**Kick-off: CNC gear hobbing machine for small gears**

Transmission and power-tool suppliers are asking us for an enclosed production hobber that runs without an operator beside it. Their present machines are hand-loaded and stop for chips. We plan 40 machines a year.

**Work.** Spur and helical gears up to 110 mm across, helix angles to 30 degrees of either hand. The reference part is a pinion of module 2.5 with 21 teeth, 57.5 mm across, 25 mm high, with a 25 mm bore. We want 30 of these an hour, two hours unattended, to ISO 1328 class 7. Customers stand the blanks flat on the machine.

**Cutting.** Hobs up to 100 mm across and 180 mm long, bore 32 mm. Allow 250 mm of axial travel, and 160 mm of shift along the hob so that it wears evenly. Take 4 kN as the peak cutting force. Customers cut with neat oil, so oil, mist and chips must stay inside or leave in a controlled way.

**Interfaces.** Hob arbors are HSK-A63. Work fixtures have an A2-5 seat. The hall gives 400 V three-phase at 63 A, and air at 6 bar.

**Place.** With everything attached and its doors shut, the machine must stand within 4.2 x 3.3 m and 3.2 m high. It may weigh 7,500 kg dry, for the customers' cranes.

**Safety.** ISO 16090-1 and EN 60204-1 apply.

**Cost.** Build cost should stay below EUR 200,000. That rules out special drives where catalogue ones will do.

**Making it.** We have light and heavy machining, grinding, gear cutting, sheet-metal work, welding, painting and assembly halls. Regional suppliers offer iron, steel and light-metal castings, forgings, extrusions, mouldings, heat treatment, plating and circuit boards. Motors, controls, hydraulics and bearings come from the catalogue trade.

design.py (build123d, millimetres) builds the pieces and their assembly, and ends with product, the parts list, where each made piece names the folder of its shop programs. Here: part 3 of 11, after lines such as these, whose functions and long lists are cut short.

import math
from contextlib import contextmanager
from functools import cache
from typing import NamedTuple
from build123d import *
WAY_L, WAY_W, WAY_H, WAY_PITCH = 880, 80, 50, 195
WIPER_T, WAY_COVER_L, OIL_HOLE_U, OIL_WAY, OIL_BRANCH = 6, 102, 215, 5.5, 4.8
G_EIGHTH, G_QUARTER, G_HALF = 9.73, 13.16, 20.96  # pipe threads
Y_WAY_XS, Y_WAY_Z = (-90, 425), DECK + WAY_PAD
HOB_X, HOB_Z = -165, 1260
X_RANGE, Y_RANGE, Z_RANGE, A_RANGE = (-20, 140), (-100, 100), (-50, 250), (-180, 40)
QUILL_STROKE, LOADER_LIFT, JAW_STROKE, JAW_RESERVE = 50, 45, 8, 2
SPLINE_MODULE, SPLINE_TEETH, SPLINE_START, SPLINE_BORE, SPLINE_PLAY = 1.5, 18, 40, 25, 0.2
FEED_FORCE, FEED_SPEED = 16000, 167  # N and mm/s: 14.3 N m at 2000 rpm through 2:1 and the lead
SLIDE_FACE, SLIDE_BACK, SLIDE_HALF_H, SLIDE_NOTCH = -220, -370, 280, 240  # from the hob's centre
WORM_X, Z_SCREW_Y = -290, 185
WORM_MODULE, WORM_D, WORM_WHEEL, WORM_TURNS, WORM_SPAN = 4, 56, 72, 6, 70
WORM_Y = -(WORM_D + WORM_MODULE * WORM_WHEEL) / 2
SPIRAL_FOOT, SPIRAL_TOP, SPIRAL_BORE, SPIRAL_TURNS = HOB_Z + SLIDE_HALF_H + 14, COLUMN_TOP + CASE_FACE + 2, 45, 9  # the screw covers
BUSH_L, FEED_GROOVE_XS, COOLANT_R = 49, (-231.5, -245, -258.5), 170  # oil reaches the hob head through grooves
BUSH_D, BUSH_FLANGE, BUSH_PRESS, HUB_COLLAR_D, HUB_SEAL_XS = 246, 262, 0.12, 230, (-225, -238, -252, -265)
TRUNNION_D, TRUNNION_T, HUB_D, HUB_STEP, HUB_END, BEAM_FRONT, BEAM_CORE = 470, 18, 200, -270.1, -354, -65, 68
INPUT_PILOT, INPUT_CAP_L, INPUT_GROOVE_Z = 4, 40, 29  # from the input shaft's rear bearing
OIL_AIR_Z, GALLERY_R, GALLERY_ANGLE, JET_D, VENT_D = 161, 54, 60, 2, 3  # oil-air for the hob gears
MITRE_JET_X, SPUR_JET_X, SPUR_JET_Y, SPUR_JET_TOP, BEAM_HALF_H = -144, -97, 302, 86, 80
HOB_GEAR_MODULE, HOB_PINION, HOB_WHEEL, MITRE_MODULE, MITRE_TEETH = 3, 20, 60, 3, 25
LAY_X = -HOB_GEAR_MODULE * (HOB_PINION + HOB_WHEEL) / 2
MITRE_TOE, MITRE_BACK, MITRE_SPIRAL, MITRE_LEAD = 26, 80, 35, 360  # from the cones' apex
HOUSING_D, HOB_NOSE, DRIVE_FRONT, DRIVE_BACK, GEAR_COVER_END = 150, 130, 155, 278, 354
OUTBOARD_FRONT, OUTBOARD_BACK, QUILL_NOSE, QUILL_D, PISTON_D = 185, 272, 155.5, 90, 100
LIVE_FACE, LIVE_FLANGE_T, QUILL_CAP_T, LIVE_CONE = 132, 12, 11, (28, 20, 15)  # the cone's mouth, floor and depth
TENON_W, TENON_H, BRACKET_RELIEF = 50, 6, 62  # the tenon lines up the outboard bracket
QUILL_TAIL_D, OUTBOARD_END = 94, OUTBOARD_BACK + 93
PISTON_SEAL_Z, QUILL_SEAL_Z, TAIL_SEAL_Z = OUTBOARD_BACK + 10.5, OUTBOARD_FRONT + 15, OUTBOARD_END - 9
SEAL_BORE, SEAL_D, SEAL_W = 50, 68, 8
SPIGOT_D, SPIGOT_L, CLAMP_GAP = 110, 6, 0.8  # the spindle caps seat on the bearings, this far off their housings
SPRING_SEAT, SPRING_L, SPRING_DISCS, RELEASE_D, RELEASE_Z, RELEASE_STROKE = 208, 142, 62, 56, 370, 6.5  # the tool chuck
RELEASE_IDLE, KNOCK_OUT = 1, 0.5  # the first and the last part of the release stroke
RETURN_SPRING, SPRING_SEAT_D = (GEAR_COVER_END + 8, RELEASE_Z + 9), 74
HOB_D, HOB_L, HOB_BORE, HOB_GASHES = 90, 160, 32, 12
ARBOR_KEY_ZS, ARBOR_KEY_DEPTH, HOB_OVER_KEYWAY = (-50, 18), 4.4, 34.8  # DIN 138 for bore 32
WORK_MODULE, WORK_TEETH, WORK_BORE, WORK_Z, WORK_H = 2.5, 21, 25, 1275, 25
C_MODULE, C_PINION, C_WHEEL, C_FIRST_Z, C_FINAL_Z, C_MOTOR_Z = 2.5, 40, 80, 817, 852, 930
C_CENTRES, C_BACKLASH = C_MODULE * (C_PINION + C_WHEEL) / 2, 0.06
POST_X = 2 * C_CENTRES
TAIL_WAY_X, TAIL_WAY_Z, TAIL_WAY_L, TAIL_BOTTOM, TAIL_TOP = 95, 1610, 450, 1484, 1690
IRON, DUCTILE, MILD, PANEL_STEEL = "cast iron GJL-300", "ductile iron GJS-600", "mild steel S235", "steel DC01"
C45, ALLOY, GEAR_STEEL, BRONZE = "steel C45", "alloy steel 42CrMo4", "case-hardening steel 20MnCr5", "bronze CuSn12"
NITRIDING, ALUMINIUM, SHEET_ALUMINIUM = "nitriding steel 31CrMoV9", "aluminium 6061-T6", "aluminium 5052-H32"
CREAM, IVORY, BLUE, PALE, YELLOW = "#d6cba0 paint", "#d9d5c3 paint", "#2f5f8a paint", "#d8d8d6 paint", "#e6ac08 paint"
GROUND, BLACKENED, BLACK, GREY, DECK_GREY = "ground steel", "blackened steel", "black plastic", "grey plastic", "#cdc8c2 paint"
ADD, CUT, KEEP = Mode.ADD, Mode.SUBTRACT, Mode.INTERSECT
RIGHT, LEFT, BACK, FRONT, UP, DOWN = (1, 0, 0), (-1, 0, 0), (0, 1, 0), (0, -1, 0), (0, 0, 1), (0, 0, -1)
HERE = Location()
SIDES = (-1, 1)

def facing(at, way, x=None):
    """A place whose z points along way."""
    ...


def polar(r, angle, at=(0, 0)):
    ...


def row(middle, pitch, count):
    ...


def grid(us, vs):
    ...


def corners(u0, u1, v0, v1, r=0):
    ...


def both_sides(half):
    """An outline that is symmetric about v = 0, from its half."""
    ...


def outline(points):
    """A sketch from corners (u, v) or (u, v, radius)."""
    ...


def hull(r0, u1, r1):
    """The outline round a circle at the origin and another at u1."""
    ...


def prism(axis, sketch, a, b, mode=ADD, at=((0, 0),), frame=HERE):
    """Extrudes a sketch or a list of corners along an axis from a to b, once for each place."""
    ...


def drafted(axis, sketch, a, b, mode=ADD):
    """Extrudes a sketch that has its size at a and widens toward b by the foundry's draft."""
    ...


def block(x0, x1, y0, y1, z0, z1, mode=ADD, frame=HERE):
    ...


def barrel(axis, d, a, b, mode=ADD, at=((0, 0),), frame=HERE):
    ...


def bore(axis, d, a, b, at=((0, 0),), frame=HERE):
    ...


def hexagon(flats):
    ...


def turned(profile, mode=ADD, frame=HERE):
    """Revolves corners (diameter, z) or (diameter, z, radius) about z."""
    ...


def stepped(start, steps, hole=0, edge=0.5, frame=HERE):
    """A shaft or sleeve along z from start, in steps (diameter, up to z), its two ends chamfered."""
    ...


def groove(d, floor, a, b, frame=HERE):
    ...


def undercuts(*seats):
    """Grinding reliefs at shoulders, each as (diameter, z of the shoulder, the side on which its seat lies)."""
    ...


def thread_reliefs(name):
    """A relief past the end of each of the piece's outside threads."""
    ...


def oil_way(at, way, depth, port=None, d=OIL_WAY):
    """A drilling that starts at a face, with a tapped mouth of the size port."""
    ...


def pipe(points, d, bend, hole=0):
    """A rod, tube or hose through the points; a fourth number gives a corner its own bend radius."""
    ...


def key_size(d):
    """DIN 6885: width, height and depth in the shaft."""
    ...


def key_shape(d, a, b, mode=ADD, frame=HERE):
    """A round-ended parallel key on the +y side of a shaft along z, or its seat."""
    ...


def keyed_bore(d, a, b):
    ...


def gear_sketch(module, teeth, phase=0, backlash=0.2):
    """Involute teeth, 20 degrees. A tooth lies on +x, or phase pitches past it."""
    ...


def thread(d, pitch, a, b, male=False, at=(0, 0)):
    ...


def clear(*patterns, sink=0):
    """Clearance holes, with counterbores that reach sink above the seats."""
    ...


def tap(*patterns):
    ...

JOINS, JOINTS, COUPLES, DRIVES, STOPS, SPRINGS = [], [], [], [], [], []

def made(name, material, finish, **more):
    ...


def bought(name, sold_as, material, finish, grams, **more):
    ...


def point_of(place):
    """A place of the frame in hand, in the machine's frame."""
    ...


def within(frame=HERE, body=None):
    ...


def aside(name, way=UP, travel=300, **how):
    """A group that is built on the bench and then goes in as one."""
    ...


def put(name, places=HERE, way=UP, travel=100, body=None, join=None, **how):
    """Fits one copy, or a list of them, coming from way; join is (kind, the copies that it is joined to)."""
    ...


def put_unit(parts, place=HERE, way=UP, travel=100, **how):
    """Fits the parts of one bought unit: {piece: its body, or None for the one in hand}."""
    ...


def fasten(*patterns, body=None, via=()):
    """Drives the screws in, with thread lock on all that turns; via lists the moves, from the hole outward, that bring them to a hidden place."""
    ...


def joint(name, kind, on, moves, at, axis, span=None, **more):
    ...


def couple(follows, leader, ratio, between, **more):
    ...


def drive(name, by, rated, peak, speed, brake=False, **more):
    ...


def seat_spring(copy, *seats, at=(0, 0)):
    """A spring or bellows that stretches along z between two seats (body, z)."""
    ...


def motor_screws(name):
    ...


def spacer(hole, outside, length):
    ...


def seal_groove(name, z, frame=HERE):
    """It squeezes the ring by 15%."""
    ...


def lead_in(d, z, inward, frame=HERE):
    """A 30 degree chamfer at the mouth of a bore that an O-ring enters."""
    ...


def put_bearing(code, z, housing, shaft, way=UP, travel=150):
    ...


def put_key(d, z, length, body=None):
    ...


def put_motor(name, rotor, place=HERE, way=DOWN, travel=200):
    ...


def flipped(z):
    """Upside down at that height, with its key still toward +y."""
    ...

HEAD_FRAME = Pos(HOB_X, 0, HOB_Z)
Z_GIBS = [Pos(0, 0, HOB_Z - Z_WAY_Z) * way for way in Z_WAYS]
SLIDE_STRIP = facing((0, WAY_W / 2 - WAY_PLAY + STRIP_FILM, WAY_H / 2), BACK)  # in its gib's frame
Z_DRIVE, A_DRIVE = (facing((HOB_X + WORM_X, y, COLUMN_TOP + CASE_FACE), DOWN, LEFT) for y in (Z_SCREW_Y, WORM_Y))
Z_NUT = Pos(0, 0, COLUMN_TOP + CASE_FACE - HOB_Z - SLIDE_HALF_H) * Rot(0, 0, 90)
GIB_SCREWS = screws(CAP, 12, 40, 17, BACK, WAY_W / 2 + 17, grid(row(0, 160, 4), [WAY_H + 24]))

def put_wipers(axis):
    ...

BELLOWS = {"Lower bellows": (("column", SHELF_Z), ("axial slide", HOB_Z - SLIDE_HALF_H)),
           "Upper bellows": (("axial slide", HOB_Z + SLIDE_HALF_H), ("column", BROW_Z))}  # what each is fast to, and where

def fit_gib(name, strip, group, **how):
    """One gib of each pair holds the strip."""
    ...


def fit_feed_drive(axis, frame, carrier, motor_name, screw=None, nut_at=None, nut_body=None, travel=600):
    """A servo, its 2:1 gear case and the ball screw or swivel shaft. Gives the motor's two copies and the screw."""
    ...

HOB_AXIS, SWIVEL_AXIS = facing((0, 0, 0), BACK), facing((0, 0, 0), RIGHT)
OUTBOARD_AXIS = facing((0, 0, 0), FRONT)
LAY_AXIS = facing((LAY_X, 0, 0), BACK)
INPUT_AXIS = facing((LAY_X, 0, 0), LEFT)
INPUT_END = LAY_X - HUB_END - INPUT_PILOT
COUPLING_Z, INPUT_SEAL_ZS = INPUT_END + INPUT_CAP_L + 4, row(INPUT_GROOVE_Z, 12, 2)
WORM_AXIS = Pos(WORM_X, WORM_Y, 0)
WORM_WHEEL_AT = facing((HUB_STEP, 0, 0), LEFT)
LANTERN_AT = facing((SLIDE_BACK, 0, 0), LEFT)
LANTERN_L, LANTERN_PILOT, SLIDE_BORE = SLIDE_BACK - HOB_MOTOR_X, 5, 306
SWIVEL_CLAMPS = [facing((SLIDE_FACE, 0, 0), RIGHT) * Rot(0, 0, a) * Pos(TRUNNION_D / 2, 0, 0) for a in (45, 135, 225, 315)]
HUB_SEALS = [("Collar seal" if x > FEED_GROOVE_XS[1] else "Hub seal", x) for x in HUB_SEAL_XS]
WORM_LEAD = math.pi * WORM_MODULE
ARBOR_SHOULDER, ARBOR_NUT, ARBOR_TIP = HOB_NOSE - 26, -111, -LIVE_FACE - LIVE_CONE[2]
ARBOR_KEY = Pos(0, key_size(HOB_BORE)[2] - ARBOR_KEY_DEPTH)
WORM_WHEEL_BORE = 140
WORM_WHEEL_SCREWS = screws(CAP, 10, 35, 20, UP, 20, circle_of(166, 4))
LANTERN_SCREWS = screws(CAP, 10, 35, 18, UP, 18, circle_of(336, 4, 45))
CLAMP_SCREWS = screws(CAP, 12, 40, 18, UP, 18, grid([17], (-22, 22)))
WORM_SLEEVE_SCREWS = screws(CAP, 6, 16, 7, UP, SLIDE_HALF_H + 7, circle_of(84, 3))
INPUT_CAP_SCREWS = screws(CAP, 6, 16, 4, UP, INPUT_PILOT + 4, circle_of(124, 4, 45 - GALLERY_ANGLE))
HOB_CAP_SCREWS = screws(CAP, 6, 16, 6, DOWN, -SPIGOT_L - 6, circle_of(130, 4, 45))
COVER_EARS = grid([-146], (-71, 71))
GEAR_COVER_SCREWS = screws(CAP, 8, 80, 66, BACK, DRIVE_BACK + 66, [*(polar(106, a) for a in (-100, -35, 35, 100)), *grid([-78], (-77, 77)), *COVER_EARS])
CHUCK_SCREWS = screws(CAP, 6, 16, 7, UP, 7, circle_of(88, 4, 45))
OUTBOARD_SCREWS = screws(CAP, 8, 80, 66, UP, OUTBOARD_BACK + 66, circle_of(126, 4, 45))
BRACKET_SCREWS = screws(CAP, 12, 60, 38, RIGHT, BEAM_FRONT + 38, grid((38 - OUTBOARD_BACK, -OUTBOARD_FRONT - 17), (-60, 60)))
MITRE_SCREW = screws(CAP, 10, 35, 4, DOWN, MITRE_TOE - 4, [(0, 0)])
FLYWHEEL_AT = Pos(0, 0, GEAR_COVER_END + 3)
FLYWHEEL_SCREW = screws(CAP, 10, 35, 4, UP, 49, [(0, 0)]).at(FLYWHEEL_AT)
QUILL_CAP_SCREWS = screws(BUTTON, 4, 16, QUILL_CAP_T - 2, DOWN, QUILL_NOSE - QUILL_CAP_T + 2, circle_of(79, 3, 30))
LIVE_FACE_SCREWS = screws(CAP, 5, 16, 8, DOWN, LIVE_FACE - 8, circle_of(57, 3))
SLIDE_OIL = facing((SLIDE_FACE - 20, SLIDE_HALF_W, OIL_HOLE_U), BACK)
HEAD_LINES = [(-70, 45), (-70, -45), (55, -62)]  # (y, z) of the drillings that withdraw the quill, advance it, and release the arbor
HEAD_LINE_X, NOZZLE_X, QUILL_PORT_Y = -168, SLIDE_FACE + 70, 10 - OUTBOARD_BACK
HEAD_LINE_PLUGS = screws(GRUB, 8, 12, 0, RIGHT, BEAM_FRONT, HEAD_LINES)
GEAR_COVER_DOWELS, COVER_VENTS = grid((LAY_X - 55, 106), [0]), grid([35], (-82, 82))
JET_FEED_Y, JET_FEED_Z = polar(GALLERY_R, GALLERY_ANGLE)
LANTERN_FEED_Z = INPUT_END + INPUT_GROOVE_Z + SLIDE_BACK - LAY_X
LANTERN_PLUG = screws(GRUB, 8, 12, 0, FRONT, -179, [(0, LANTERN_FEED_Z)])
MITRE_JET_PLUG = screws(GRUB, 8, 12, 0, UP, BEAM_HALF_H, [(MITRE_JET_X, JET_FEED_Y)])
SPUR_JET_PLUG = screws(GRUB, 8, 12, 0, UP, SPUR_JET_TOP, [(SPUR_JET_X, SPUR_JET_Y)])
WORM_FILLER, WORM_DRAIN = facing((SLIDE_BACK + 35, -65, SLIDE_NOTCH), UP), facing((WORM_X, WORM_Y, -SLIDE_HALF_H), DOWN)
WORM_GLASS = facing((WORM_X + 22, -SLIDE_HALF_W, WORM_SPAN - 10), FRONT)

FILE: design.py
@made("Swivel worm wheel", BRONZE, "bronze")
def make_swivel_worm_wheel():
    width = 40
    twist = math.degrees(width * WORM_MODULE / WORM_D / (WORM_MODULE * WORM_WHEEL / 2))
    with BuildPart() as wheel:
        teeth = gear_sketch(WORM_MODULE, WORM_WHEEL, -twist * WORM_WHEEL / 720, 0.5)
        add(Solid.extrude_linear_with_rotation(teeth, (0, 0, 0), (0, 0, width), twist))
        bore("z", WORM_WHEEL_BORE, 0, width)
        clear(WORM_WHEEL_SCREWS, sink=23)
    return wheel.part


WORM_ROOT, WORM_TIP = WORM_D - 2.5 * WORM_MODULE, WORM_D + 2 * WORM_MODULE
WORM_BLANK = both_sides([(WORM_ROOT - 2, WORM_TURNS * WORM_LEAD / 2), (WORM_TIP, WORM_TURNS * WORM_LEAD / 2 - 12)])  # the thread runs out on two cones


@made("Swivel worm", NITRIDING, GROUND)
def make_swivel_worm():
    """One start, right hand; it locks itself at a lead angle of 4 degrees."""
    flank, half_l = math.tan(math.radians(20)), WORM_TURNS * WORM_LEAD / 2
    groove = both_sides([(r, WORM_LEAD / 4 + 0.05 + (r - WORM_D / 2) * flank) for r in (WORM_ROOT / 2, WORM_TIP / 2 + 0.5)])
    with BuildPart() as worm:
        stepped(-WORM_SPAN - 15, [(40, -WORM_SPAN), (WORM_ROOT - 1, WORM_SPAN), (40, WORM_SPAN + 15)])
        turned(WORM_BLANK)
        turn = Solid.sweep(Plane.XZ.location * outline(groove), Edge.make_helix(WORM_LEAD, WORM_LEAD, WORM_D / 2), is_frenet=True)
        for k in range(-1, WORM_TURNS + 1):
            add(Pos(0, 0, k * WORM_LEAD - half_l) * Rot(0, 0, 90) * turn, mode=CUT)
        prism("z", gear_sketch(1.006 * SPLINE_MODULE, SPLINE_TEETH, backlash=0), -WORM_SPAN - 15, WORM_SPAN + 15, CUT)
        bore("z", SPLINE_BORE, -WORM_SPAN - 15, WORM_SPAN + 15)
    return worm.part


@made("Worm sleeve", C45, BLACKENED)
def make_worm_sleeve():
    with BuildPart() as sleeve:
        stepped(WORM_SPAN + 15, [(67.95, SLIDE_HALF_H), (98, SLIDE_HALF_H + 7), (60, SPIRAL_FOOT - HOB_Z)], 32)
        bore("z", 58, WORM_SPAN + 15, WORM_SPAN + 25)
        clear(WORM_SLEEVE_SCREWS)
    return sleeve.part


@made("Motor lantern", IRON, CREAM)
def make_motor_lantern():
    """The input cap swivels in its front bore, and takes the oil-air from it between two O-rings."""
    with BuildPart() as lantern:
        turned([(140, 20), (SPIGOT_D, 20), (SPIGOT_D, -LANTERN_PILOT), (SLIDE_BORE - 0.04, -LANTERN_PILOT), (SLIDE_BORE - 0.04, 0), (360, 0), (360, 18), (190, 18, 10), (190, LANTERN_L - 25, 10),
                (270, LANTERN_L - 25), (270, LANTERN_L), (200, LANTERN_L), (200, LANTERN_L - 6), (140, LANTERN_L - 6)])
        prism("x", corners(-35, 35, 35, 135, 20), -100, 100, CUT)  # reaches the coupling
        lead_in(SPIGOT_D, -LANTERN_PILOT, 1)
        oil_way((0, -180, LANTERN_FEED_Z), BACK, 130, 8)
        oil_way((0, -OIL_AIR_Z, 0), UP, LANTERN_FEED_Z, d=OIL_BRANCH)
        clear(LANTERN_SCREWS)
        tap(motor_screws("Hob motor").at(flipped(LANTERN_L)))
    return lantern.part


@bought("Hob coupling", "bellows coupling 300 N m, keyed clamp hubs, bores 42", "aluminium and steel", "aluminium", 2900)
def make_hob_coupling():
    with BuildPart() as coupling:
        stepped(0, [(110, 38), (96, 72), (110, 110)])
        keyed_bore(42, 0, 110)
    return coupling.part


def oil_jet(plug, depth):
    """Drilled from above across the gallery, and plugged."""
    at = plug.seats[0].position
    oil_way(at, DOWN, at.Z - JET_FEED_Z, 8, 4)
    oil_way(at, DOWN, depth, d=JET_D)


def spindle_nose(root):
    return both_sides([(root, HOUSING_D / 2), (HOUSING_D / 2, HOUSING_D / 2, HOUSING_D / 2)])


@made("Hob head", IRON, CREAM)
def make_hob_head():
    """The step on its hub is a piston: the oil that advances the quill presses the trunnion into its four clamps with 20 kN at 20 bar, which holds 520 N m besides the worm.
    The gears run in no bath: at any angle a jet blows oil-air into each mesh, and the air leaves through the bearings and three vents.
    The cutting oil in the trunnion's groove takes their heat.
    """
    back, front, half_h, collar = SLIDE_FACE + 35, BEAM_FRONT, BEAM_HALF_H, FEED_GROOVE_XS[1] + 3
    with BuildPart() as head:
        turned([(0, HUB_END), (WORM_WHEEL_BORE - 0.04, HUB_END), (WORM_WHEEL_BORE - 0.04, HUB_STEP), (HUB_D - 0.06, HUB_STEP), (HUB_D - 0.06, collar), (HUB_COLLAR_D - 0.06, collar),
                (HUB_COLLAR_D - 0.06, SLIDE_FACE), (TRUNNION_D, SLIDE_FACE),
                (TRUNNION_D, SLIDE_FACE + TRUNNION_T), (TRUNNION_D - 40, SLIDE_FACE + TRUNNION_T), (TRUNNION_D - 40, back), (240, back + 35), (0, back + 35)],
               frame=SWIVEL_AXIS)
        prism("y", corners(back, front, -half_h, half_h, 10), -OUTBOARD_BACK, DRIVE_BACK)
        prism("y", spindle_nose(front - 10), DRIVE_FRONT - SPIGOT_L, DRIVE_BACK)
        prism("x", corners(-OUTBOARD_BACK - 10, 12 - OUTBOARD_FRONT, -TENON_W / 2, TENON_W / 2, 10), front - TENON_H - 1, front, CUT)
        prism("y", hull(118, LAY_X, 66), DRIVE_BACK - 22, DRIVE_BACK)
        barrel("x", 44, back, NOZZLE_X, at=[(0, COOLANT_R)])
        groove(2 * COOLANT_R - 20, 2 * COOLANT_R + 20, SLIDE_FACE, SLIDE_FACE + 8, SWIVEL_AXIS)
        oil_way((NOZZLE_X, 0, COOLANT_R), LEFT, 70, G_HALF, 17)
        for x, d in zip(FEED_GROOVE_XS[::2], (HUB_COLLAR_D, HUB_D)):
            groove(d, d - 4, x - 2.5, x + 2.5, SWIVEL_AXIS)
        for name, x in HUB_SEALS:
            seal_groove(name, x, SWIVEL_AXIS)
        for x, (y, z) in zip(FEED_GROOVE_XS, HEAD_LINES):
            end = DRIVE_BACK if y > 0 else -OUTBOARD_BACK
            bore("z", OIL_BRANCH, z, math.copysign(HUB_D / 2, z), [(x, y)])
            oil_way((front, y, z), LEFT, front - x + 3, 8)
            oil_way((HEAD_LINE_X, end, z), FRONT if y > 0 else BACK, abs(end - y), G_EIGHTH, OIL_BRANCH)
        bore("y", BEAM_CORE, -OUTBOARD_BACK, -60, [((back + front) / 2, 0)])
        bore("y", SPIGOT_D, DRIVE_FRONT - SPIGOT_L, DRIVE_FRONT + 100)
        bore("y", 100, DRIVE_FRONT, DRIVE_BACK)
        for axis, end in ((LAY_AXIS, DRIVE_BACK), (INPUT_AXIS, INPUT_END + INPUT_PILOT)):
            bore("z", 90, MITRE_BACK, end, frame=axis)
        bore("z", 83, -44, MITRE_BACK, frame=LAY_AXIS)
        bore("z", 82, 0, MITRE_BACK, frame=INPUT_AXIS)
        bore("x", 13, HUB_END, HUB_END + 3, [(JET_FEED_Y, JET_FEED_Z)])
        oil_way((HUB_END, JET_FEED_Y, JET_FEED_Z), RIGHT, SPUR_JET_X - HUB_END + 5)
        oil_way((SPUR_JET_X, DRIVE_BACK, JET_FEED_Z), FRONT, DRIVE_BACK - JET_FEED_Y, d=OIL_BRANCH)
        oil_jet(MITRE_JET_PLUG, 52)
        bore("z", VENT_D, -half_h, 0, [(LAY_X, -40)])
        bore("y", 8, DRIVE_BACK - 22, DRIVE_BACK, GEAR_COVER_DOWELS)
        tap(WORM_WHEEL_SCREWS.at(WORM_WHEEL_AT), INPUT_CAP_SCREWS.at(INPUT_AXIS * Pos(0, 0, INPUT_END)), GEAR_COVER_SCREWS,
            HOB_CAP_SCREWS.at(HOB_AXIS * Pos(0, 0, DRIVE_FRONT)), BRACKET_SCREWS)
    return head.part


@made("Outboard bracket", DUCTILE, CREAM)
def make_outboard_bracket():
    with BuildPart() as bracket:
        prism("y", spindle_nose(BEAM_FRONT), -OUTBOARD_BACK, -OUTBOARD_FRONT)
        block(BEAM_FRONT - TENON_H, BEAM_FRONT, -OUTBOARD_BACK, -OUTBOARD_FRONT, 0.01 - TENON_W / 2, TENON_W / 2 - 0.01)
        bore("y", SPIGOT_D, -OUTBOARD_BACK, 16 - OUTBOARD_BACK)
        bore("y", QUILL_D, -OUTBOARD_BACK, -OUTBOARD_FRONT)
        lead_in(SPIGOT_D, OUTBOARD_BACK, -1, OUTBOARD_AXIS)
        lead_in(QUILL_D, OUTBOARD_BACK - 16, -1, OUTBOARD_AXIS)
        oil_way((0, QUILL_PORT_Y, HOUSING_D / 2), DOWN, 30, G_EIGHTH)
        clear(BRACKET_SCREWS, sink=HOUSING_D)
        for _, y, z in (seat.position for seat in BRACKET_SCREWS.seats):  # where the counterbores break out
            prism("z", corners(0, HOUSING_D, -11, 11, 11), math.copysign(BRACKET_RELIEF, z), math.copysign(HOUSING_D, z), CUT, [(0, y)])
        tap(OUTBOARD_SCREWS.at(OUTBOARD_AXIS))
    return bracket.part


def mitre_blank(hole):
    tip_z, tip_r = (MITRE_MODULE * (MITRE_TEETH / 2 + side * math.sqrt(0.5)) for side in SIDES)
    return [(hole, MITRE_TOE), (2 * tip_r * MITRE_TOE / tip_z, MITRE_TOE), (2 * tip_r, tip_z), (58, tip_z + tip_r - 29), (58, MITRE_BACK), (hole, MITRE_BACK)]


def mitre_gear(hand):
    """Spiral bevel teeth on a 45 degree cone whose apex is the origin."""
    m, pitch_r, slope = MITRE_MODULE, MITRE_MODULE * MITRE_TEETH / 2, math.sqrt(0.5)
    gap = [(-1.25 * m, 0.46 * m), (-0.6 * m, 0.64 * m), (0, 0.82 * m), (0.55 * m, 1.07 * m), (1.2 * m, 1.45 * m)]  # height on the back cone, half width
    heel = [Vector(pitch_r + h * slope, w, pitch_r - h * slope) for h, w in both_sides(gap)]
    twist = hand * math.degrees(math.tan(math.radians(MITRE_SPIRAL)) / slope)
    with BuildPart() as gear:
        turned(mitre_blank(0))
        space = Solid.make_loft([Rot(0, 0, twist * math.log(scale)) * Wire.make_polygon([p * scale for p in heel]) for scale in (0.6, 0.75, 0.9, 1.05)])
        add([Rot(0, 0, k * 360 / MITRE_TEETH) * space for k in range(MITRE_TEETH)], mode=CUT)
        keyed_bore(30, MITRE_TOE, MITRE_BACK)
    return gear.part


@made("Mitre gear", GEAR_STEEL, GROUND)
def make_mitre_gear():
    return mitre_gear(1)


@made("Input mitre gear", GEAR_STEEL, GROUND)
def make_input_mitre_gear():
    return mitre_gear(-1)


@made("End washer", C45, BLACKENED)
def make_end_washer():
    return spacer(11, 38, 4)


def mitre_seat():
    key_shape(30, MITRE_TOE + 12, MITRE_TOE + 44, CUT)
    tap(MITRE_SCREW)


@made("Hob input shaft", GEAR_STEEL, GROUND)
def make_hob_input_shaft():
    with BuildPart() as shaft:
        stepped(MITRE_TOE + 0.5, [(30, MITRE_BACK + 0.5), (50, INPUT_END), (58, INPUT_END + 4), (SEAL_BORE, COUPLING_Z), (42, COUPLING_Z + 48)])
        undercuts((30, MITRE_BACK + 0.5, -1), (50, INPUT_END, -1), (42, COUPLING_Z, 1))
        mitre_seat()
        key_shape(42, COUPLING_Z + 6, COUPLING_Z + 38, CUT)
    return shaft.part


@made("Input spacer", C45, GROUND)
def make_input_spacer():
    return spacer(50.1, 60, INPUT_END - MITRE_BACK - 40)


@made("Input cap", C45, BLACKENED)
def make_input_cap():
    """Its pilot centres the seal in the bearings' bore. Its groove feeds the head's gallery, and a fine jet behind the input bearings."""
    with BuildPart() as cap:
        stepped(0, [(89.96, INPUT_PILOT), (WORM_WHEEL_BORE - 1, INPUT_PILOT + 10), (SPIGOT_D - 0.2, INPUT_CAP_L)], 60)
        bore("z", 78, 0, 2)
        bore("z", SEAL_D, INPUT_CAP_L - SEAL_W, INPUT_CAP_L)
        groove(SPIGOT_D, SPIGOT_D - 4, *row(INPUT_GROOVE_Z, 5, 2))
        for z in INPUT_SEAL_ZS:
            seal_groove("Spigot seal", z)
        bore("z", 4, INPUT_PILOT, INPUT_GROOVE_Z + 3, [(49, 0)], Rot(0, 0, -GALLERY_ANGLE))
        turned([(0, 0), (1, 0), (1, 35.25), (3.5, 36), (3.5, SPIGOT_D), (0, SPIGOT_D)], CUT, facing((0, 0, INPUT_GROOVE_Z), (*polar(1, -GALLERY_ANGLE), 0), UP))
        clear(INPUT_CAP_SCREWS, sink=6)
    return cap.part

@made("Hob pinion shaft", GEAR_STEEL, GROUND)
def make_hob_pinion_shaft():
    seat = FLYWHEEL_AT.position.Z
    with BuildPart() as shaft:
        stepped(MITRE_TOE + 0.5, [(30, MITRE_BACK + 0.5), (SEAL_BORE, seat), (30, seat + 44.5)])
        undercuts((30, MITRE_BACK + 0.5, -1), (50, DRIVE_BACK, -1), (30, seat, 1))
        prism("z", gear_sketch(HOB_GEAR_MODULE, HOB_PINION, 0.5), DRIVE_BACK, DRIVE_BACK + 46)
        mitre_seat()
        key_shape(30, seat + 6, seat + 38, CUT)
        tap(FLYWHEEL_SCREW)
    return shaft.part


@made("Pinion shaft spacer", C45, GROUND)
def make_pinion_shaft_spacer():
    return spacer(50.1, 60, DRIVE_BACK - MITRE_BACK - 40)


@made("Flywheel", C45, BLACKENED)
def make_flywheel():
    with BuildPart() as wheel:
        stepped(0, [(108, 45)], edge=1.5)
        keyed_bore(30, 0, 45)
    return wheel.part


@made("Hob gear cover", IRON, CREAM)
def make_hob_gear_cover():
    """Two dowels centre its seals on their shafts. Its face is bedded in flange sealant."""
    lay = [(LAY_X, 0)]
    with BuildPart() as cover:
        drafted("y", hull(117, LAY_X, 65), DRIVE_BACK, GEAR_COVER_END)
        drafted("y", Pos(LAY_X, 0) * Face(Wire.make_circle(63)), GEAR_COVER_END + 74, GEAR_COVER_END)
        drafted("y", hull(96, LAY_X, 38), GEAR_COVER_END - 12, DRIVE_BACK, CUT)
        fillet(cover.edges().filter_by_position(Axis.Y, GEAR_COVER_END - 13, GEAR_COVER_END - 11), 3)
        drafted("y", corners(*row(SPUR_JET_X, 20, 2), JET_FEED_Z - 8, SPUR_JET_TOP - 1, 4), DRIVE_BACK, GEAR_COVER_END)
        for x, z in COVER_EARS:
            drafted("y", corners(*around((x, z - math.copysign(4, z)), 22, 30), 10), DRIVE_BACK, GEAR_COVER_END)
        bore("y", 112, GEAR_COVER_END, GEAR_COVER_END + 74, lay)
        bore("y", SEAL_BORE + 6, DRIVE_BACK, GEAR_COVER_END, [(0, 0), *lay])
        bore("y", SEAL_D, GEAR_COVER_END - SEAL_W, GEAR_COVER_END, [(0, 0), *lay])
        bore("y", VENT_D, GEAR_COVER_END - 12, GEAR_COVER_END, COVER_VENTS)
        bore("y", 8, DRIVE_BACK, DRIVE_BACK + 22, GEAR_COVER_DOWELS)
        oil_way((SPUR_JET_X, DRIVE_BACK, JET_FEED_Z), BACK, SPUR_JET_Y - DRIVE_BACK + 4, d=OIL_BRANCH)
        oil_jet(SPUR_JET_PLUG, 52)
        clear(GEAR_COVER_SCREWS, sink=12)
        tap(CHUCK_SCREWS.at(HOB_AXIS * Pos(0, 0, GEAR_COVER_END)))
    return cover.part


@bought("Flywheel cap", "end cover seal 112 x 8, rubber-cased steel", "steel", "black rubber", 90)
def make_flywheel_cap():
    with BuildPart() as cap:
        stepped(0, [(112.1, 8)])
        bore("z", 106, 0, 6)
    return cap.part


HOB_GEAR_Z = DRIVE_BACK + 4


SHANK_FLOOR, HSK_DOGS, HSK_FLOOR, GRIPPER_HEEL, GRIPPER_END = (HOB_NOSE + z for z in (8, 26, 33, 60, 70))
CONE_NOSE = SHANK_FLOOR + RELEASE_STROKE - RELEASE_IDLE - KNOCK_OUT


@made("Hob spindle", GEAR_STEEL, GROUND, threads=[thread(70, 2, HOB_GEAR_Z, DRIVE_FRONT + 102, True), thread(60, 2, HOB_GEAR_Z + 57, HOB_GEAR_Z + 42, True)])
def make_hob_spindle():
    with BuildPart() as spindle:
        stepped(HOB_NOSE, [(80, DRIVE_FRONT), (70, HOB_GEAR_Z), (60, HOB_GEAR_Z + 57), (SEAL_BORE, GEAR_COVER_END + 2)], 19)
        undercuts((70, DRIVE_FRONT, 1), (60, HOB_GEAR_Z, 1))
        thread_reliefs("Hob spindle")
        turned([(0, HOB_NOSE), (48.64, HOB_NOSE), (46.04, HSK_DOGS), (0, HSK_DOGS)], CUT)  # HSK-A63 taper
        with BuildSketch(Plane.XY.offset(HSK_DOGS)):
            Circle(23.02)
            Rectangle(50, 12.4, mode=CUT)  # its two driving dogs
        extrude(amount=HSK_FLOOR - HSK_DOGS, mode=CUT)
        bore("z", 34, HOB_NOSE, GRIPPER_END)
        bore("z", 39, GRIPPER_HEEL, GRIPPER_END - 2)  # the gripper's heels hook behind this shoulder
        bore("z", 36, SPRING_SEAT, GEAR_COVER_END + 2)
        key_shape(60, HOB_GEAR_Z + 2, HOB_GEAR_Z + 38, CUT)
    return spindle.part


@made("Hob inner spacer", C45, GROUND)
def make_hob_inner_spacer():
    return spacer(70.1, 82, 40)


@made("Hob outer spacer", C45, GROUND)
def make_hob_outer_spacer():
    return spacer(98, 109.9, 40)


@made("Hob spindle cap", C45, BLACKENED)
def make_hob_spindle_cap():
    """Its spigot clamps the outer rings; lip seal and O-ring keep the gear oil in, and the narrow gap keeps chips off the lip."""
    flange = -SPIGOT_L - CLAMP_GAP
    with BuildPart() as cap:
        turned([(100, 0), (SPIGOT_D - 0.04, 0), (SPIGOT_D - 0.04, flange), (146, flange), (146, -18), (112, -18), (104, -22), (80.6, -22), (80.6, -14), (100, -14)])
        seal_groove("Spigot seal", -SPIGOT_L / 2)
        block(-HOUSING_D, BEAM_FRONT + 0.5, -HOUSING_D, HOUSING_D, -22, 0, CUT)
        clear(HOB_CAP_SCREWS, sink=10)
    return cap.part


@made("Hob spindle gear", GEAR_STEEL, GROUND)
def make_hob_spindle_gear():
    with BuildPart() as gear:
        prism("z", gear_sketch(HOB_GEAR_MODULE, HOB_WHEEL), 0, 40)
        keyed_bore(60, 0, 40)
    return gear.part


DRAWBAR_THREAD = (16, 1.5, GRIPPER_END - 28, GRIPPER_END - 5)


@made("Hob drawbar", ALLOY, BLACKENED, threads=[thread(*DRAWBAR_THREAD, True)])
def make_hob_drawbar():
    with BuildPart() as bar:
        stepped(GRIPPER_END - 28, [(16, GRIPPER_END - 2), (18, SPRING_SEAT + SPRING_L), (35.9, RELEASE_Z - RELEASE_IDLE)])
        thread_reliefs("Hob drawbar")
        prism("z", corners(-20, 20, -4, 4), RELEASE_Z - 11, RELEASE_Z, CUT, grid([0], (-19, 19)))  # spanner flats
    return bar.part


CLAMPING_SET = "HSK-A63 clamping set, spring fingers on a draw cone, 18 kN"


@bought("Tool gripper", CLAMPING_SET, "spring steel", GROUND, 110)
def make_tool_gripper():
    """Six fingers tie the shank's 30 degree shoulder to the spindle's. They spring inward once the cone has gone forward."""
    end = GRIPPER_END - 0.5
    with BuildPart() as gripper:
        turned([(29, HOB_NOSE + 15), (38, HOB_NOSE + 15), (38, HOB_NOSE + 19), (33.9, HOB_NOSE + 20.2), (33.9, GRIPPER_HEEL), (38, GRIPPER_HEEL), (38, GRIPPER_HEEL + 4),
                (33, end - 2), (33, end), (22.1, end), (22.1, GRIPPER_HEEL), (30, GRIPPER_HEEL - 4), (30, HOB_NOSE + 22), (27, HOB_NOSE + 19.5)])
        for angle in range(0, 360, 60):
            for a, b in ((HOB_NOSE, GRIPPER_HEEL - 14), (GRIPPER_HEEL - 12, end)):
                block(10, 20, -1.5, 1.5, a, b, CUT, Rot(0, 0, angle))
    return gripper.part


@bought("Tool gripper cone", CLAMPING_SET, "spring steel", GROUND, 150, threads=[thread(*DRAWBAR_THREAD[:3], GRIPPER_END - 2)])
def make_tool_gripper_cone():
    """Its wedge of 12.5 degrees makes 18 kN of the springs' 4.5. At the end of the release its nose knocks the shank out of the taper."""
    with BuildPart() as cone:
        turned([(0, CONE_NOSE), (29, CONE_NOSE), (29, HOB_NOSE + 15), (27, HOB_NOSE + 19.5), (20, HOB_NOSE + 21), (20, HSK_FLOOR), (22, HSK_FLOOR),
                (22, GRIPPER_END - 2), (16, GRIPPER_END - 2), (16, GRIPPER_END - 32), (0, GRIPPER_END - 32)])
    return cone.part


@bought("Drawbar springs", f"stack of {SPRING_DISCS} disc springs DIN 2093 A 35.5, free length 173.6, 4.5 kN as fitted", "spring steel", BLACKENED, 705)
def make_drawbar_springs():
    """Each disc gives 64% of its travel as fitted, and 75% at release."""
    heights = row(SPRING_L / 2, SPRING_L / SPRING_DISCS, SPRING_DISCS + 1)
    with BuildPart() as stack:
        turned([*((35.5 - 2 * (k % 2), z) for k, z in enumerate(heights)), (18.3, SPRING_L), (18.3, 0)])
    return stack.part


@made("Release piston", C45, GROUND)
def make_release_piston():
    """Oil drives it onto the drawbar until its nose lands on the spring seat: the bearings take the springs' 5.2 kN only."""
    with BuildPart() as piston:
        stepped(RELEASE_Z, [(42, RETURN_SPRING[1]), (RELEASE_D - 0.06, RELEASE_Z + 24)], edge=1)
        seal_groove("Release seal", RELEASE_Z + 16)
    return piston.part


@made("Return spring seat", C45, BLACKENED)
def make_return_spring_seat():
    with BuildPart() as seat:
        stepped(GEAR_COVER_END, [(SPRING_SEAT_D - 0.1, RETURN_SPRING[0]), (45, RELEASE_Z - RELEASE_STROKE)], 37, 0.3)
        bore("z", SEAL_BORE + 2, GEAR_COVER_END, GEAR_COVER_END + 3)
    return seat.part


@bought("Piston return spring", "crest-to-crest wave spring 54 x 46, free length 36, 150 N as fitted", "spring steel", BLACKENED, 30)
def make_piston_return_spring():
    low, high = RETURN_SPRING
    with BuildPart() as spring:
        turned([*((54 - 3 * (k % 2), z) for k, z in enumerate(row((low + high) / 2, (high - low) / 12, 13))), (46, high), (46, low)])
    return spring.part


@made("Tool chuck housing", C45, CREAM)
def make_tool_chuck_housing():
    with BuildPart() as housing:
        stepped(0, [(104, 14), (74, 62)], edge=2)
        bore("z", RELEASE_D, 0, RELEASE_Z + 24 - GEAR_COVER_END)
        bore("z", SPRING_SEAT_D, 0, RETURN_SPRING[0] - GEAR_COVER_END)
        bore("z", 30, 0, 53)
        oil_way((0, 37, 50), FRONT, 37, G_EIGHTH)
        clear(CHUCK_SCREWS, sink=7)
    return housing.part


@made("Hob arbor", GEAR_STEEL, GROUND, threads=[thread(30, 1.5, ARBOR_NUT - 16, ARBOR_NUT, True)])
def make_hob_arbor():
    """HSK-A63 shank, keyed seat for hobs of bore 32, and a cone for the outboard spindle."""
    vee = [(63, HOB_NOSE - 22.2), (55, HOB_NOSE - 19.9), (55, HOB_NOSE - 16.1), (63, HOB_NOSE - 13.8)]
    with BuildPart() as arbor:
        turned([(0, ARBOR_TIP), (20, ARBOR_TIP), (28, ARBOR_TIP + 15), (28, ARBOR_NUT - 16), (30, ARBOR_NUT - 16), (30, ARBOR_NUT + 3), (HOB_BORE, ARBOR_NUT + 3),
                (HOB_BORE, ARBOR_SHOULDER), (63, ARBOR_SHOULDER), *vee, (63, HOB_NOSE), (48.64, HOB_NOSE), (45.44, HOB_NOSE + 32), (34, HOB_NOSE + 32),
                (34, HOB_NOSE + 20.2), (40, HOB_NOSE + 18.4), (40, SHANK_FLOOR), (0, SHANK_FLOOR)])
        thread_reliefs("Hob arbor")
        block(-25, 25, -6.27, 6.27, HSK_DOGS - 0.5, HSK_FLOOR, CUT)
        for z in ARBOR_KEY_ZS:
            key_shape(HOB_BORE, z, z + 32, CUT, ARBOR_KEY)
    return arbor.part


HOB_MIDDLE = (ARBOR_SHOULDER + ARBOR_NUT) / 2
COLLAR_L = (ARBOR_SHOULDER - ARBOR_NUT - HOB_L) / 2


@made("Arbor collar", GEAR_STEEL, GROUND)
def make_arbor_collar():
    return spacer(HOB_BORE + 0.02, 50, COLLAR_L)


@bought("Hob", f"hob module {WORK_MODULE}, one start, {HOB_D} x {HOB_L}, bore {HOB_BORE}, coated", "high-speed steel M2", "#8d8a80 steel", 5200)
def make_hob():
    """Rows of relieved rack teeth, each a twelfth of the pitch further along."""
    pitch, tip, flank = math.pi * WORK_MODULE, HOB_D / 2, math.tan(math.radians(20))
    root = tip - 2.5 * WORK_MODULE
    half = [pitch / 4 + side * 1.25 * WORK_MODULE * flank for side in SIDES]
    teeth = [p for z in row(0, pitch, 17) for p in ((root, z - half[1]), (tip, z - half[0]), (tip, z + half[0]), (root, z + half[1]))]
    rack = Solid.extrude(Plane.XZ.location * outline([(root - 7, teeth[0][1]), *teeth, (root - 7, teeth[-1][1])]), (-3.5, -11, 0))
    with BuildPart() as hob:
        stepped(HOB_MIDDLE - HOB_L / 2, [(54, HOB_MIDDLE - HOB_L / 2 + 4), (2 * root - 10, HOB_MIDDLE + HOB_L / 2 - 4), (54, HOB_MIDDLE + HOB_L / 2)])
        add([Pos(0, 0, k * pitch / HOB_GASHES) * Rot(0, 0, k * 360 / HOB_GASHES) * rack for k in range(-HOB_GASHES // 2, HOB_GASHES // 2)])
        bore("z", HOB_BORE, -HOB_L, HOB_L)
        block(*row(0, key_size(HOB_BORE)[0] + 0.1, 2), 0, HOB_OVER_KEYWAY - HOB_BORE / 2, -HOB_L, HOB_L, CUT)
    return hob.part


@made("Outboard quill", ALLOY, GROUND)
def make_outboard_quill():
    """Its tail runs out through the cylinder, so that 20 bar load the bearings with 1.8 kN only. The cap seats on the bearings alone."""
    with BuildPart() as quill:
        stepped(QUILL_NOSE + 0.2, [(QUILL_D - 0.04, OUTBOARD_BACK + 3), (PISTON_D - 0.06, OUTBOARD_BACK + 18), (QUILL_TAIL_D - 0.1, OUTBOARD_END)], edge=1.5)
        bore("z", 68, QUILL_NOSE, QUILL_NOSE + 30)
        bore("z", 61, QUILL_NOSE, QUILL_NOSE + 52)
        seal_groove("Piston seal", PISTON_SEAL_Z)
        seal_groove("Quill seal", QUILL_SEAL_Z)
        tap(QUILL_CAP_SCREWS)
    return quill.part


def live_cone(face, depth):
    mouth, floor, length = LIVE_CONE
    return [(mouth, face), (mouth - (mouth - floor) * depth / length, face + depth)]


@made("Outboard spindle", GEAR_STEEL, GROUND, threads=[thread(40, 1.5, QUILL_NOSE + 46, QUILL_NOSE + 31, True)])
def make_outboard_spindle():
    """One centres the hob arbor, and one the upper fixture in the tailstock. Its flange flings oil and chips off the seal behind it."""
    floor = LIVE_FACE + LIVE_CONE[2] + 3
    with BuildPart() as spindle:
        stepped(LIVE_FACE, [(70, LIVE_FACE + LIVE_FLANGE_T), (SEAL_BORE, QUILL_NOSE), (40, QUILL_NOSE + 46)])
        undercuts((40, QUILL_NOSE, 1))
        thread_reliefs("Outboard spindle")
        turned([(0, LIVE_FACE), *live_cone(LIVE_FACE, LIVE_CONE[2]), (LIVE_CONE[1], floor), (0, floor)], CUT)
        tap(LIVE_FACE_SCREWS)
    return spindle.part


@made("Quill cap", C45, BLACKENED)
def make_quill_cap():
    """It clamps the outer rings, and holds a seal with its lip toward the cutting oil."""
    face = QUILL_NOSE - QUILL_CAP_T
    with BuildPart() as cap:
        stepped(face, [(71, face + 2), (QUILL_D - 1, QUILL_NOSE)], 59, 0.3)
        bore("z", SEAL_D, face, face + SEAL_W)
        clear(QUILL_CAP_SCREWS)
    return cap.part


def fit_live_spindle(housing, body):
    with within(body=body), aside(body, DOWN, 80):
        put("Outboard spindle")
        with within(body=housing), aside(f"{body} cap", UP, 100):
            put("Shaft seal", Pos(0, 0, QUILL_NOSE - QUILL_CAP_T), DOWN, join=("press", put("Quill cap")))
        for z in (QUILL_NOSE, QUILL_NOSE + 15):
            put_bearing(7008, z, housing, body)
        put("Lock nut M40", Pos(0, 0, QUILL_NOSE + 30))
    fasten(QUILL_CAP_SCREWS)


@made("Outboard cylinder", C45, CREAM)
def make_outboard_cylinder():
    with BuildPart() as cylinder:
        stepped(OUTBOARD_BACK, [(HOUSING_D - 2, OUTBOARD_END)], edge=2)
        barrel("z", SPIGOT_D - 0.04, OUTBOARD_BACK - SPIGOT_L, OUTBOARD_BACK)
        seal_groove("Spigot seal", OUTBOARD_BACK - SPIGOT_L / 2)
        bore("z", PISTON_D, OUTBOARD_BACK - SPIGOT_L, OUTBOARD_BACK + 18 + QUILL_STROKE)
        lead_in(PISTON_D, OUTBOARD_BACK - SPIGOT_L, 1)
        lead_in(QUILL_TAIL_D, OUTBOARD_BACK + 76, 1)
        bore("z", PISTON_D - 2, OUTBOARD_BACK, OUTBOARD_BACK + 76)
        bore("z", QUILL_TAIL_D, OUTBOARD_BACK, OUTBOARD_END)
        groove(QUILL_TAIL_D - 1, QUILL_TAIL_D + 6.7, *row(TAIL_SEAL_Z, 5.2, 2))
        oil_way((1 - HOUSING_D / 2, 0, OUTBOARD_BACK + 72), RIGHT, 40, G_EIGHTH)
        clear(OUTBOARD_SCREWS, sink=28)
    return cylinder.part


@bought("Oil nozzle", "coolant spray bar 180 with twelve jets, on a bent tube 16 in a swivel union G1/2", "steel", "zinc steel", 420, threads=[thread(G_HALF, 1.814, -14, 0, True)])
def make_oil_nozzle():
    """Its jets cover the hob's length, wherever the work is shifted."""
    bar = (0, 75 - COOLANT_R, 5 - NOZZLE_X)
    with BuildPart() as nozzle:
        barrel("z", G_HALF, -14, 0)
        prism("z", hexagon(27), 0, 24)
        bore("z", 13, -14, 24)
        barrel("x", 22, -90, 90, at=[bar[1:]])
        bore("z", 14, 0, 12, frame=facing(bar, (0, -bar[1], -30)))
        pipe([(0, 0, 24), (0, 0, bar[2] - 30), bar], 16, 28, 13)
        bore("x", 18, -87, 87, [bar[1:]])
        bore("z", 4, 0, 12, grid(row(0, 15, 12), [0]), facing(bar, (0, -2, 1)))
    return nozzle.part


def fit_mitre_shaft(shaft_name, spacer_name, gear_name, end, body, **how):
    """A shaft with two bearings and a mitre gear, pushed into the head as one; the second turns as its spiral teeth go into mesh."""
    with within(body=body), aside(body, UP, end + 20, **how):
        shaft = put(shaft_name)
        put_bearing(7210, end - 20, "hob head", body, DOWN, end)
        put(spacer_name, Pos(0, 0, MITRE_BACK + 20), DOWN, end)
        put_bearing(7210, MITRE_BACK, "hob head", body, DOWN)
        put_key(30, MITRE_TOE + 12, 32)
        gear = put(gear_name, way=DOWN)
        put("End washer", Pos(0, 0, MITRE_TOE - 4), DOWN)
        fasten(MITRE_SCREW)
    return shaft, gear


def fit_hob_head():
    head = put("Hob head")
    fasten(HEAD_LINE_PLUGS, MITRE_JET_PLUG)
    put("Cover dowel", [facing((x, DRIVE_BACK - 20, z), BACK) for x, z in GEAR_COVER_DOWELS], BACK, join=("press", head))
    for name, x in HUB_SEALS:
        put(name, SWIVEL_AXIS * Pos(0, 0, x), LEFT, 150)
    with within(LAY_AXIS):
        pinion, lay_mitre = fit_mitre_shaft("Hob pinion shaft", "Pinion shaft spacer", "Mitre gear", DRIVE_BACK, "hob pinion")
    with within(INPUT_AXIS):
        _, input_mitre = fit_mitre_shaft("Hob input shaft", "Input spacer", "Input mitre gear", INPUT_END, "hob motor", lead=-MITRE_LEAD, at=point_of(HERE))
        cap = put("Input cap", Pos(0, 0, INPUT_END))
        put("Shaft seal", Pos(0, 0, INPUT_END + INPUT_CAP_L - SEAL_W), join=("press", cap))
        fasten(INPUT_CAP_SCREWS.at(Pos(0, 0, INPUT_END)))
        for z in INPUT_SEAL_ZS:
            put("Spigot seal", Pos(0, 0, INPUT_END + z))
    with within(HOB_AXIS):
        with within(body="hob spindle"), aside("hob spindle", path=[(0, 0, -210), (200, 0, 0)]):
            spindle = put("Hob spindle")
            with within(Pos(0, 0, DRIVE_FRONT), "hob head"), aside("hob spindle cap", UP, 230):
                put("Hob nose seal", flipped(-7), join=("press", put("Hob spindle cap")))
                put("Spigot seal", Pos(0, 0, -SPIGOT_L / 2), travel=20)
            for z in (DRIVE_FRONT, DRIVE_FRONT + 20):
                put_bearing(7014, z, "hob head", "hob spindle", UP, 200)
            put("Hob inner spacer", Pos(0, 0, DRIVE_FRONT + 40), UP, 200)
            put("Hob outer spacer", Pos(0, 0, DRIVE_FRONT + 40), UP, 200, "hob head")
            put_bearing(7014, DRIVE_FRONT + 80, "hob head", "hob spindle")
            put("Lock nut M70", Pos(0, 0, DRIVE_FRONT + 100))
        fasten(HOB_CAP_SCREWS.at(Pos(0, 0, DRIVE_FRONT)), via=[(0, 0, -30), (250, 0, 0)])
        with within(body="hob spindle"):
            put_key(60, HOB_GEAR_Z + 2, 36)
            wheel = put("Hob spindle gear", Pos(0, 0, HOB_GEAR_Z), UP, 150)
            put("Lock nut M60", Pos(0, 0, HOB_GEAR_Z + 40))
            seat_spring(put("Drawbar springs", Pos(0, 0, SPRING_SEAT), travel=160), ("hob spindle", SPRING_SEAT), ("hob drawbar", SPRING_SEAT + SPRING_L))
            put("Hob drawbar", travel=220, body="hob drawbar")
            gripper, _ = put_unit({"Tool gripper": None, "Tool gripper cone": "hob drawbar"}, path=[(0, 0, -80), (200, 0, 0)])
            JOINS.append([gripper, spindle, "snap"])
            with aside("hob on its arbor", path=[(0, 0, -34), (200, 0, 0)]):
                put("Hob arbor", join=("snap", gripper))
                put("Arbor collar", Pos(0, 0, ARBOR_SHOULDER - COLLAR_L), DOWN, 270)
                with within(ARBOR_KEY):
                    for z in ARBOR_KEY_ZS:
                        put_key(HOB_BORE, z, 32)
                put("Hob", way=DOWN, travel=250)
                put("Arbor collar", Pos(0, 0, ARBOR_NUT), DOWN)
                put("Lock nut M30", flipped(ARBOR_NUT), DOWN)
    cover = put("Hob gear cover", way=BACK, travel=150)
    fasten(GEAR_COVER_SCREWS, SPUR_JET_PLUG)
    put("Shaft seal", [axis * Pos(0, 0, GEAR_COVER_END - SEAL_W) for axis in (HOB_AXIS, LAY_AXIS)], BACK, join=("press", cover))
    with within(HOB_AXIS):
        with aside("tool release"):
            piston = put("Release piston", body="release piston")
            put("Release seal", Pos(0, 0, RELEASE_Z + 16), travel=20, body="release piston")
            housing = put("Tool chuck housing", Pos(0, 0, GEAR_COVER_END))
            seat_spring(put("Piston return spring", way=DOWN), *zip(("hob head", "release piston"), RETURN_SPRING))
            STOPS.append({"joint": "tool release", "at": RELEASE_STROKE, "between": [piston, put("Return spring seat", way=DOWN)]})
        fasten(CHUCK_SCREWS.at(Pos(0, 0, GEAR_COVER_END)))
    with within(LAY_AXIS):
        with within(FLYWHEEL_AT, "hob pinion"):
            put_key(30, 6, 32)
            put("Flywheel")
            put("End washer", Pos(0, 0, 45))
        fasten(FLYWHEEL_SCREW, body="hob pinion")
        put("Flywheel cap", Pos(0, 0, GEAR_COVER_END + 66), join=("press", cover))
    put("Outboard bracket", way=RIGHT)
    fasten(BRACKET_SCREWS)
    with within(OUTBOARD_AXIS):
        with within(body="outboard quill"), aside("outboard quill", UP, 160):
            quill = put("Outboard quill")
            put("Piston seal", Pos(0, 0, PISTON_SEAL_Z), travel=20)
            put("Quill seal", Pos(0, 0, QUILL_SEAL_Z), DOWN)
            fit_live_spindle("outboard quill", "outboard spindle")
        with aside("outboard cylinder", travel=120):
            cylinder = put("Outboard cylinder")
            put("Piston seal", Pos(0, 0, TAIL_SEAL_Z), travel=20)
            put("Spigot seal", Pos(0, 0, OUTBOARD_BACK - SPIGOT_L / 2), DOWN, 20)
        fasten(OUTBOARD_SCREWS)
    put("Oil nozzle", facing((NOZZLE_X, 0, COOLANT_R), RIGHT), RIGHT, 250)
    joint("b axis", "hinge", "hob head", "hob spindle", (0, DRIVE_FRONT + 50, 0), BACK)
    joint("hob pinion", "hinge", "hob head", "hob pinion", (LAY_X, DRIVE_FRONT, 0), BACK)
    joint("hob motor", "hinge", "hob head", "hob motor", (HUB_STEP, 0, 0), LEFT)
    joint("outboard quill", "slide", "hob head", "outboard quill", (0, -OUTBOARD_FRONT, 0), FRONT, (0, QUILL_STROKE))
    joint("outboard spindle", "hinge", "outboard quill", "outboard spindle", (0, -QUILL_NOSE - 15, 0), BACK)
    joint("tool release", "slide", "hob head", "release piston", (0, RELEASE_Z + 16, 0), FRONT, (0, RELEASE_STROKE))
    joint("hob drawbar", "slide", "hob spindle", "hob drawbar", (0, SPRING_SEAT, 0), FRONT, (0, RELEASE_STROKE - RELEASE_IDLE))
    couple("hob pinion", "b axis", -HOB_WHEEL / HOB_PINION, [pinion, wheel])
    couple("hob motor", "hob pinion", -1, [input_mitre, lay_mitre])
    drive("outboard quill", [cylinder, quill], 1700, 1830, 50)  # as it advances, at the reduced 20 bar; it withdraws with 3 kN
    drive("tool release", [housing, piston], 12000, 12300, 80)


def fit_axial_slide():
    joint("z axis", "slide", "column", "axial slide", (HOB_X + SLIDE_BACK, 0, HOB_Z), UP, Z_RANGE)
    joint("a axis", "hinge", "axial slide", "hob head", (HOB_X + SLIDE_FACE - 25, 0, HOB_Z), RIGHT, A_RANGE, after={"z axis": 200})
    with within(HEAD_FRAME, "axial slide"), aside("axial slide", RIGHT, 900):
        slide = put("Axial slide")
        put("Way liner", [HEAD_FRAME.inverse() * gib * Pos(0, 0, WAY_H) for gib in Z_GIBS], LEFT, join=("glue", slide))
        put("Swivel bush", facing((SLIDE_FACE - 0.5, 0, 0), LEFT), RIGHT, join=("press", slide))
        with within(WORM_AXIS):
            put_bearing(7008, -WORM_SPAN - 15, "axial slide", "a worm", UP, 400)
        with within(body="hob head"):
            with aside("hob head", RIGHT):
                fit_hob_head()
            wheel = put("Swivel worm wheel", WORM_WHEEL_AT, LEFT, 200)
            fasten(WORM_WHEEL_SCREWS.at(WORM_WHEEL_AT))
        put("Swivel clamp", SWIVEL_CLAMPS, RIGHT, 350)
        fasten(CLAMP_SCREWS.at(*SWIVEL_CLAMPS))
        with within(WORM_AXIS):
            worm = put("Swivel worm", travel=400, body="a worm", lead=WORM_LEAD, at=[HOB_X + WORM_X, WORM_Y, HOB_Z])
            put_bearing(7008, WORM_SPAN, "axial slide", "a worm", UP, 250)
            put("Worm sleeve", travel=220)
            fasten(WORM_SLEEVE_SCREWS)
            joint("a worm", "hinge", "axial slide", "a worm", (0, 0, 0), UP)
        put("Oil meter", SLIDE_OIL, BACK)
        put("Oil plug", WORM_DRAIN, DOWN)
        put("Oil plug", WORM_FILLER)
        put("Sight glass", WORM_GLASS, FRONT)
        with within(HEAD_FRAME.inverse()):
            put_wipers("z")
        with within(INPUT_AXIS, "hob motor"):
            put_key(42, COUPLING_Z + 6, 32)
            coupling = put("Hob coupling", Pos(0, 0, COUPLING_Z), join=("clamp", "Hob input shaft-1"))
        with within(LANTERN_AT):
            put("Motor lantern", travel=150)
            fasten(LANTERN_SCREWS, LANTERN_PLUG)
            hob_motor = put_motor("Hob motor", "hob motor", flipped(LANTERN_L), UP)
            fasten(motor_screws("Hob motor").at(flipped(LANTERN_L)))
            JOINS.append([coupling, hob_motor[1], "clamp"])
    with within(Z_GIBS[0], "axial slide"):
        fit_gib("Slide gib", SLIDE_STRIP, "z gib", way=BACK, travel=150)
    put("Slide gib", Z_GIBS[1], BACK, 150, "axial slide")
    fasten(GIB_SCREWS.at(*Z_GIBS), body="axial slide")
    couple("a worm", "a axis", WORM_WHEEL, [worm, wheel])
    couple("a shaft", "a worm", -1, ["Swivel shaft-1", worm])
    z_motor, _ = fit_feed_drive("z", Z_DRIVE, "column", "Axial servo", "Axial", Z_NUT, "axial slide")
    a_motor, _ = fit_feed_drive("a", A_DRIVE, "column", "Feed servo", travel=750)
    for name, ends in BELLOWS.items():
        seat_spring(put(name, way=RIGHT, travel=400, body="column"), *ends, at=(HOB_X + WORM_X, 0))
    drive("z axis", z_motor, FEED_FORCE, 3 * FEED_FORCE, FEED_SPEED, brake=True)
    drive("a axis", a_motor, 900, 2700, 60)  # 14.3 N m through 144:1, the worm at 45%; the head is free with the quill's valve centred
    drive("b axis", hob_motor, 200, 280, 12000, **{"with": "a axis"})  # 70 N m through 3:1; 2000 rpm


# ======== Work head, tailstock and loader ========

IDLER_AXIS, POST_AXIS = Pos(C_CENTRES, 0, 0), Pos(POST_X, 0, 0)
SADDLE_X = (Y_WAY_XS[0] - WAY_W / 2, Y_WAY_XS[1] + WAY_W / 2)
WORK_MOTOR_AT = POST_AXIS * flipped(C_MOTOR_Z)

TAIL_WAY = facing((TAIL_WAY_X, 0, TAIL_WAY_Z), LEFT, UP)
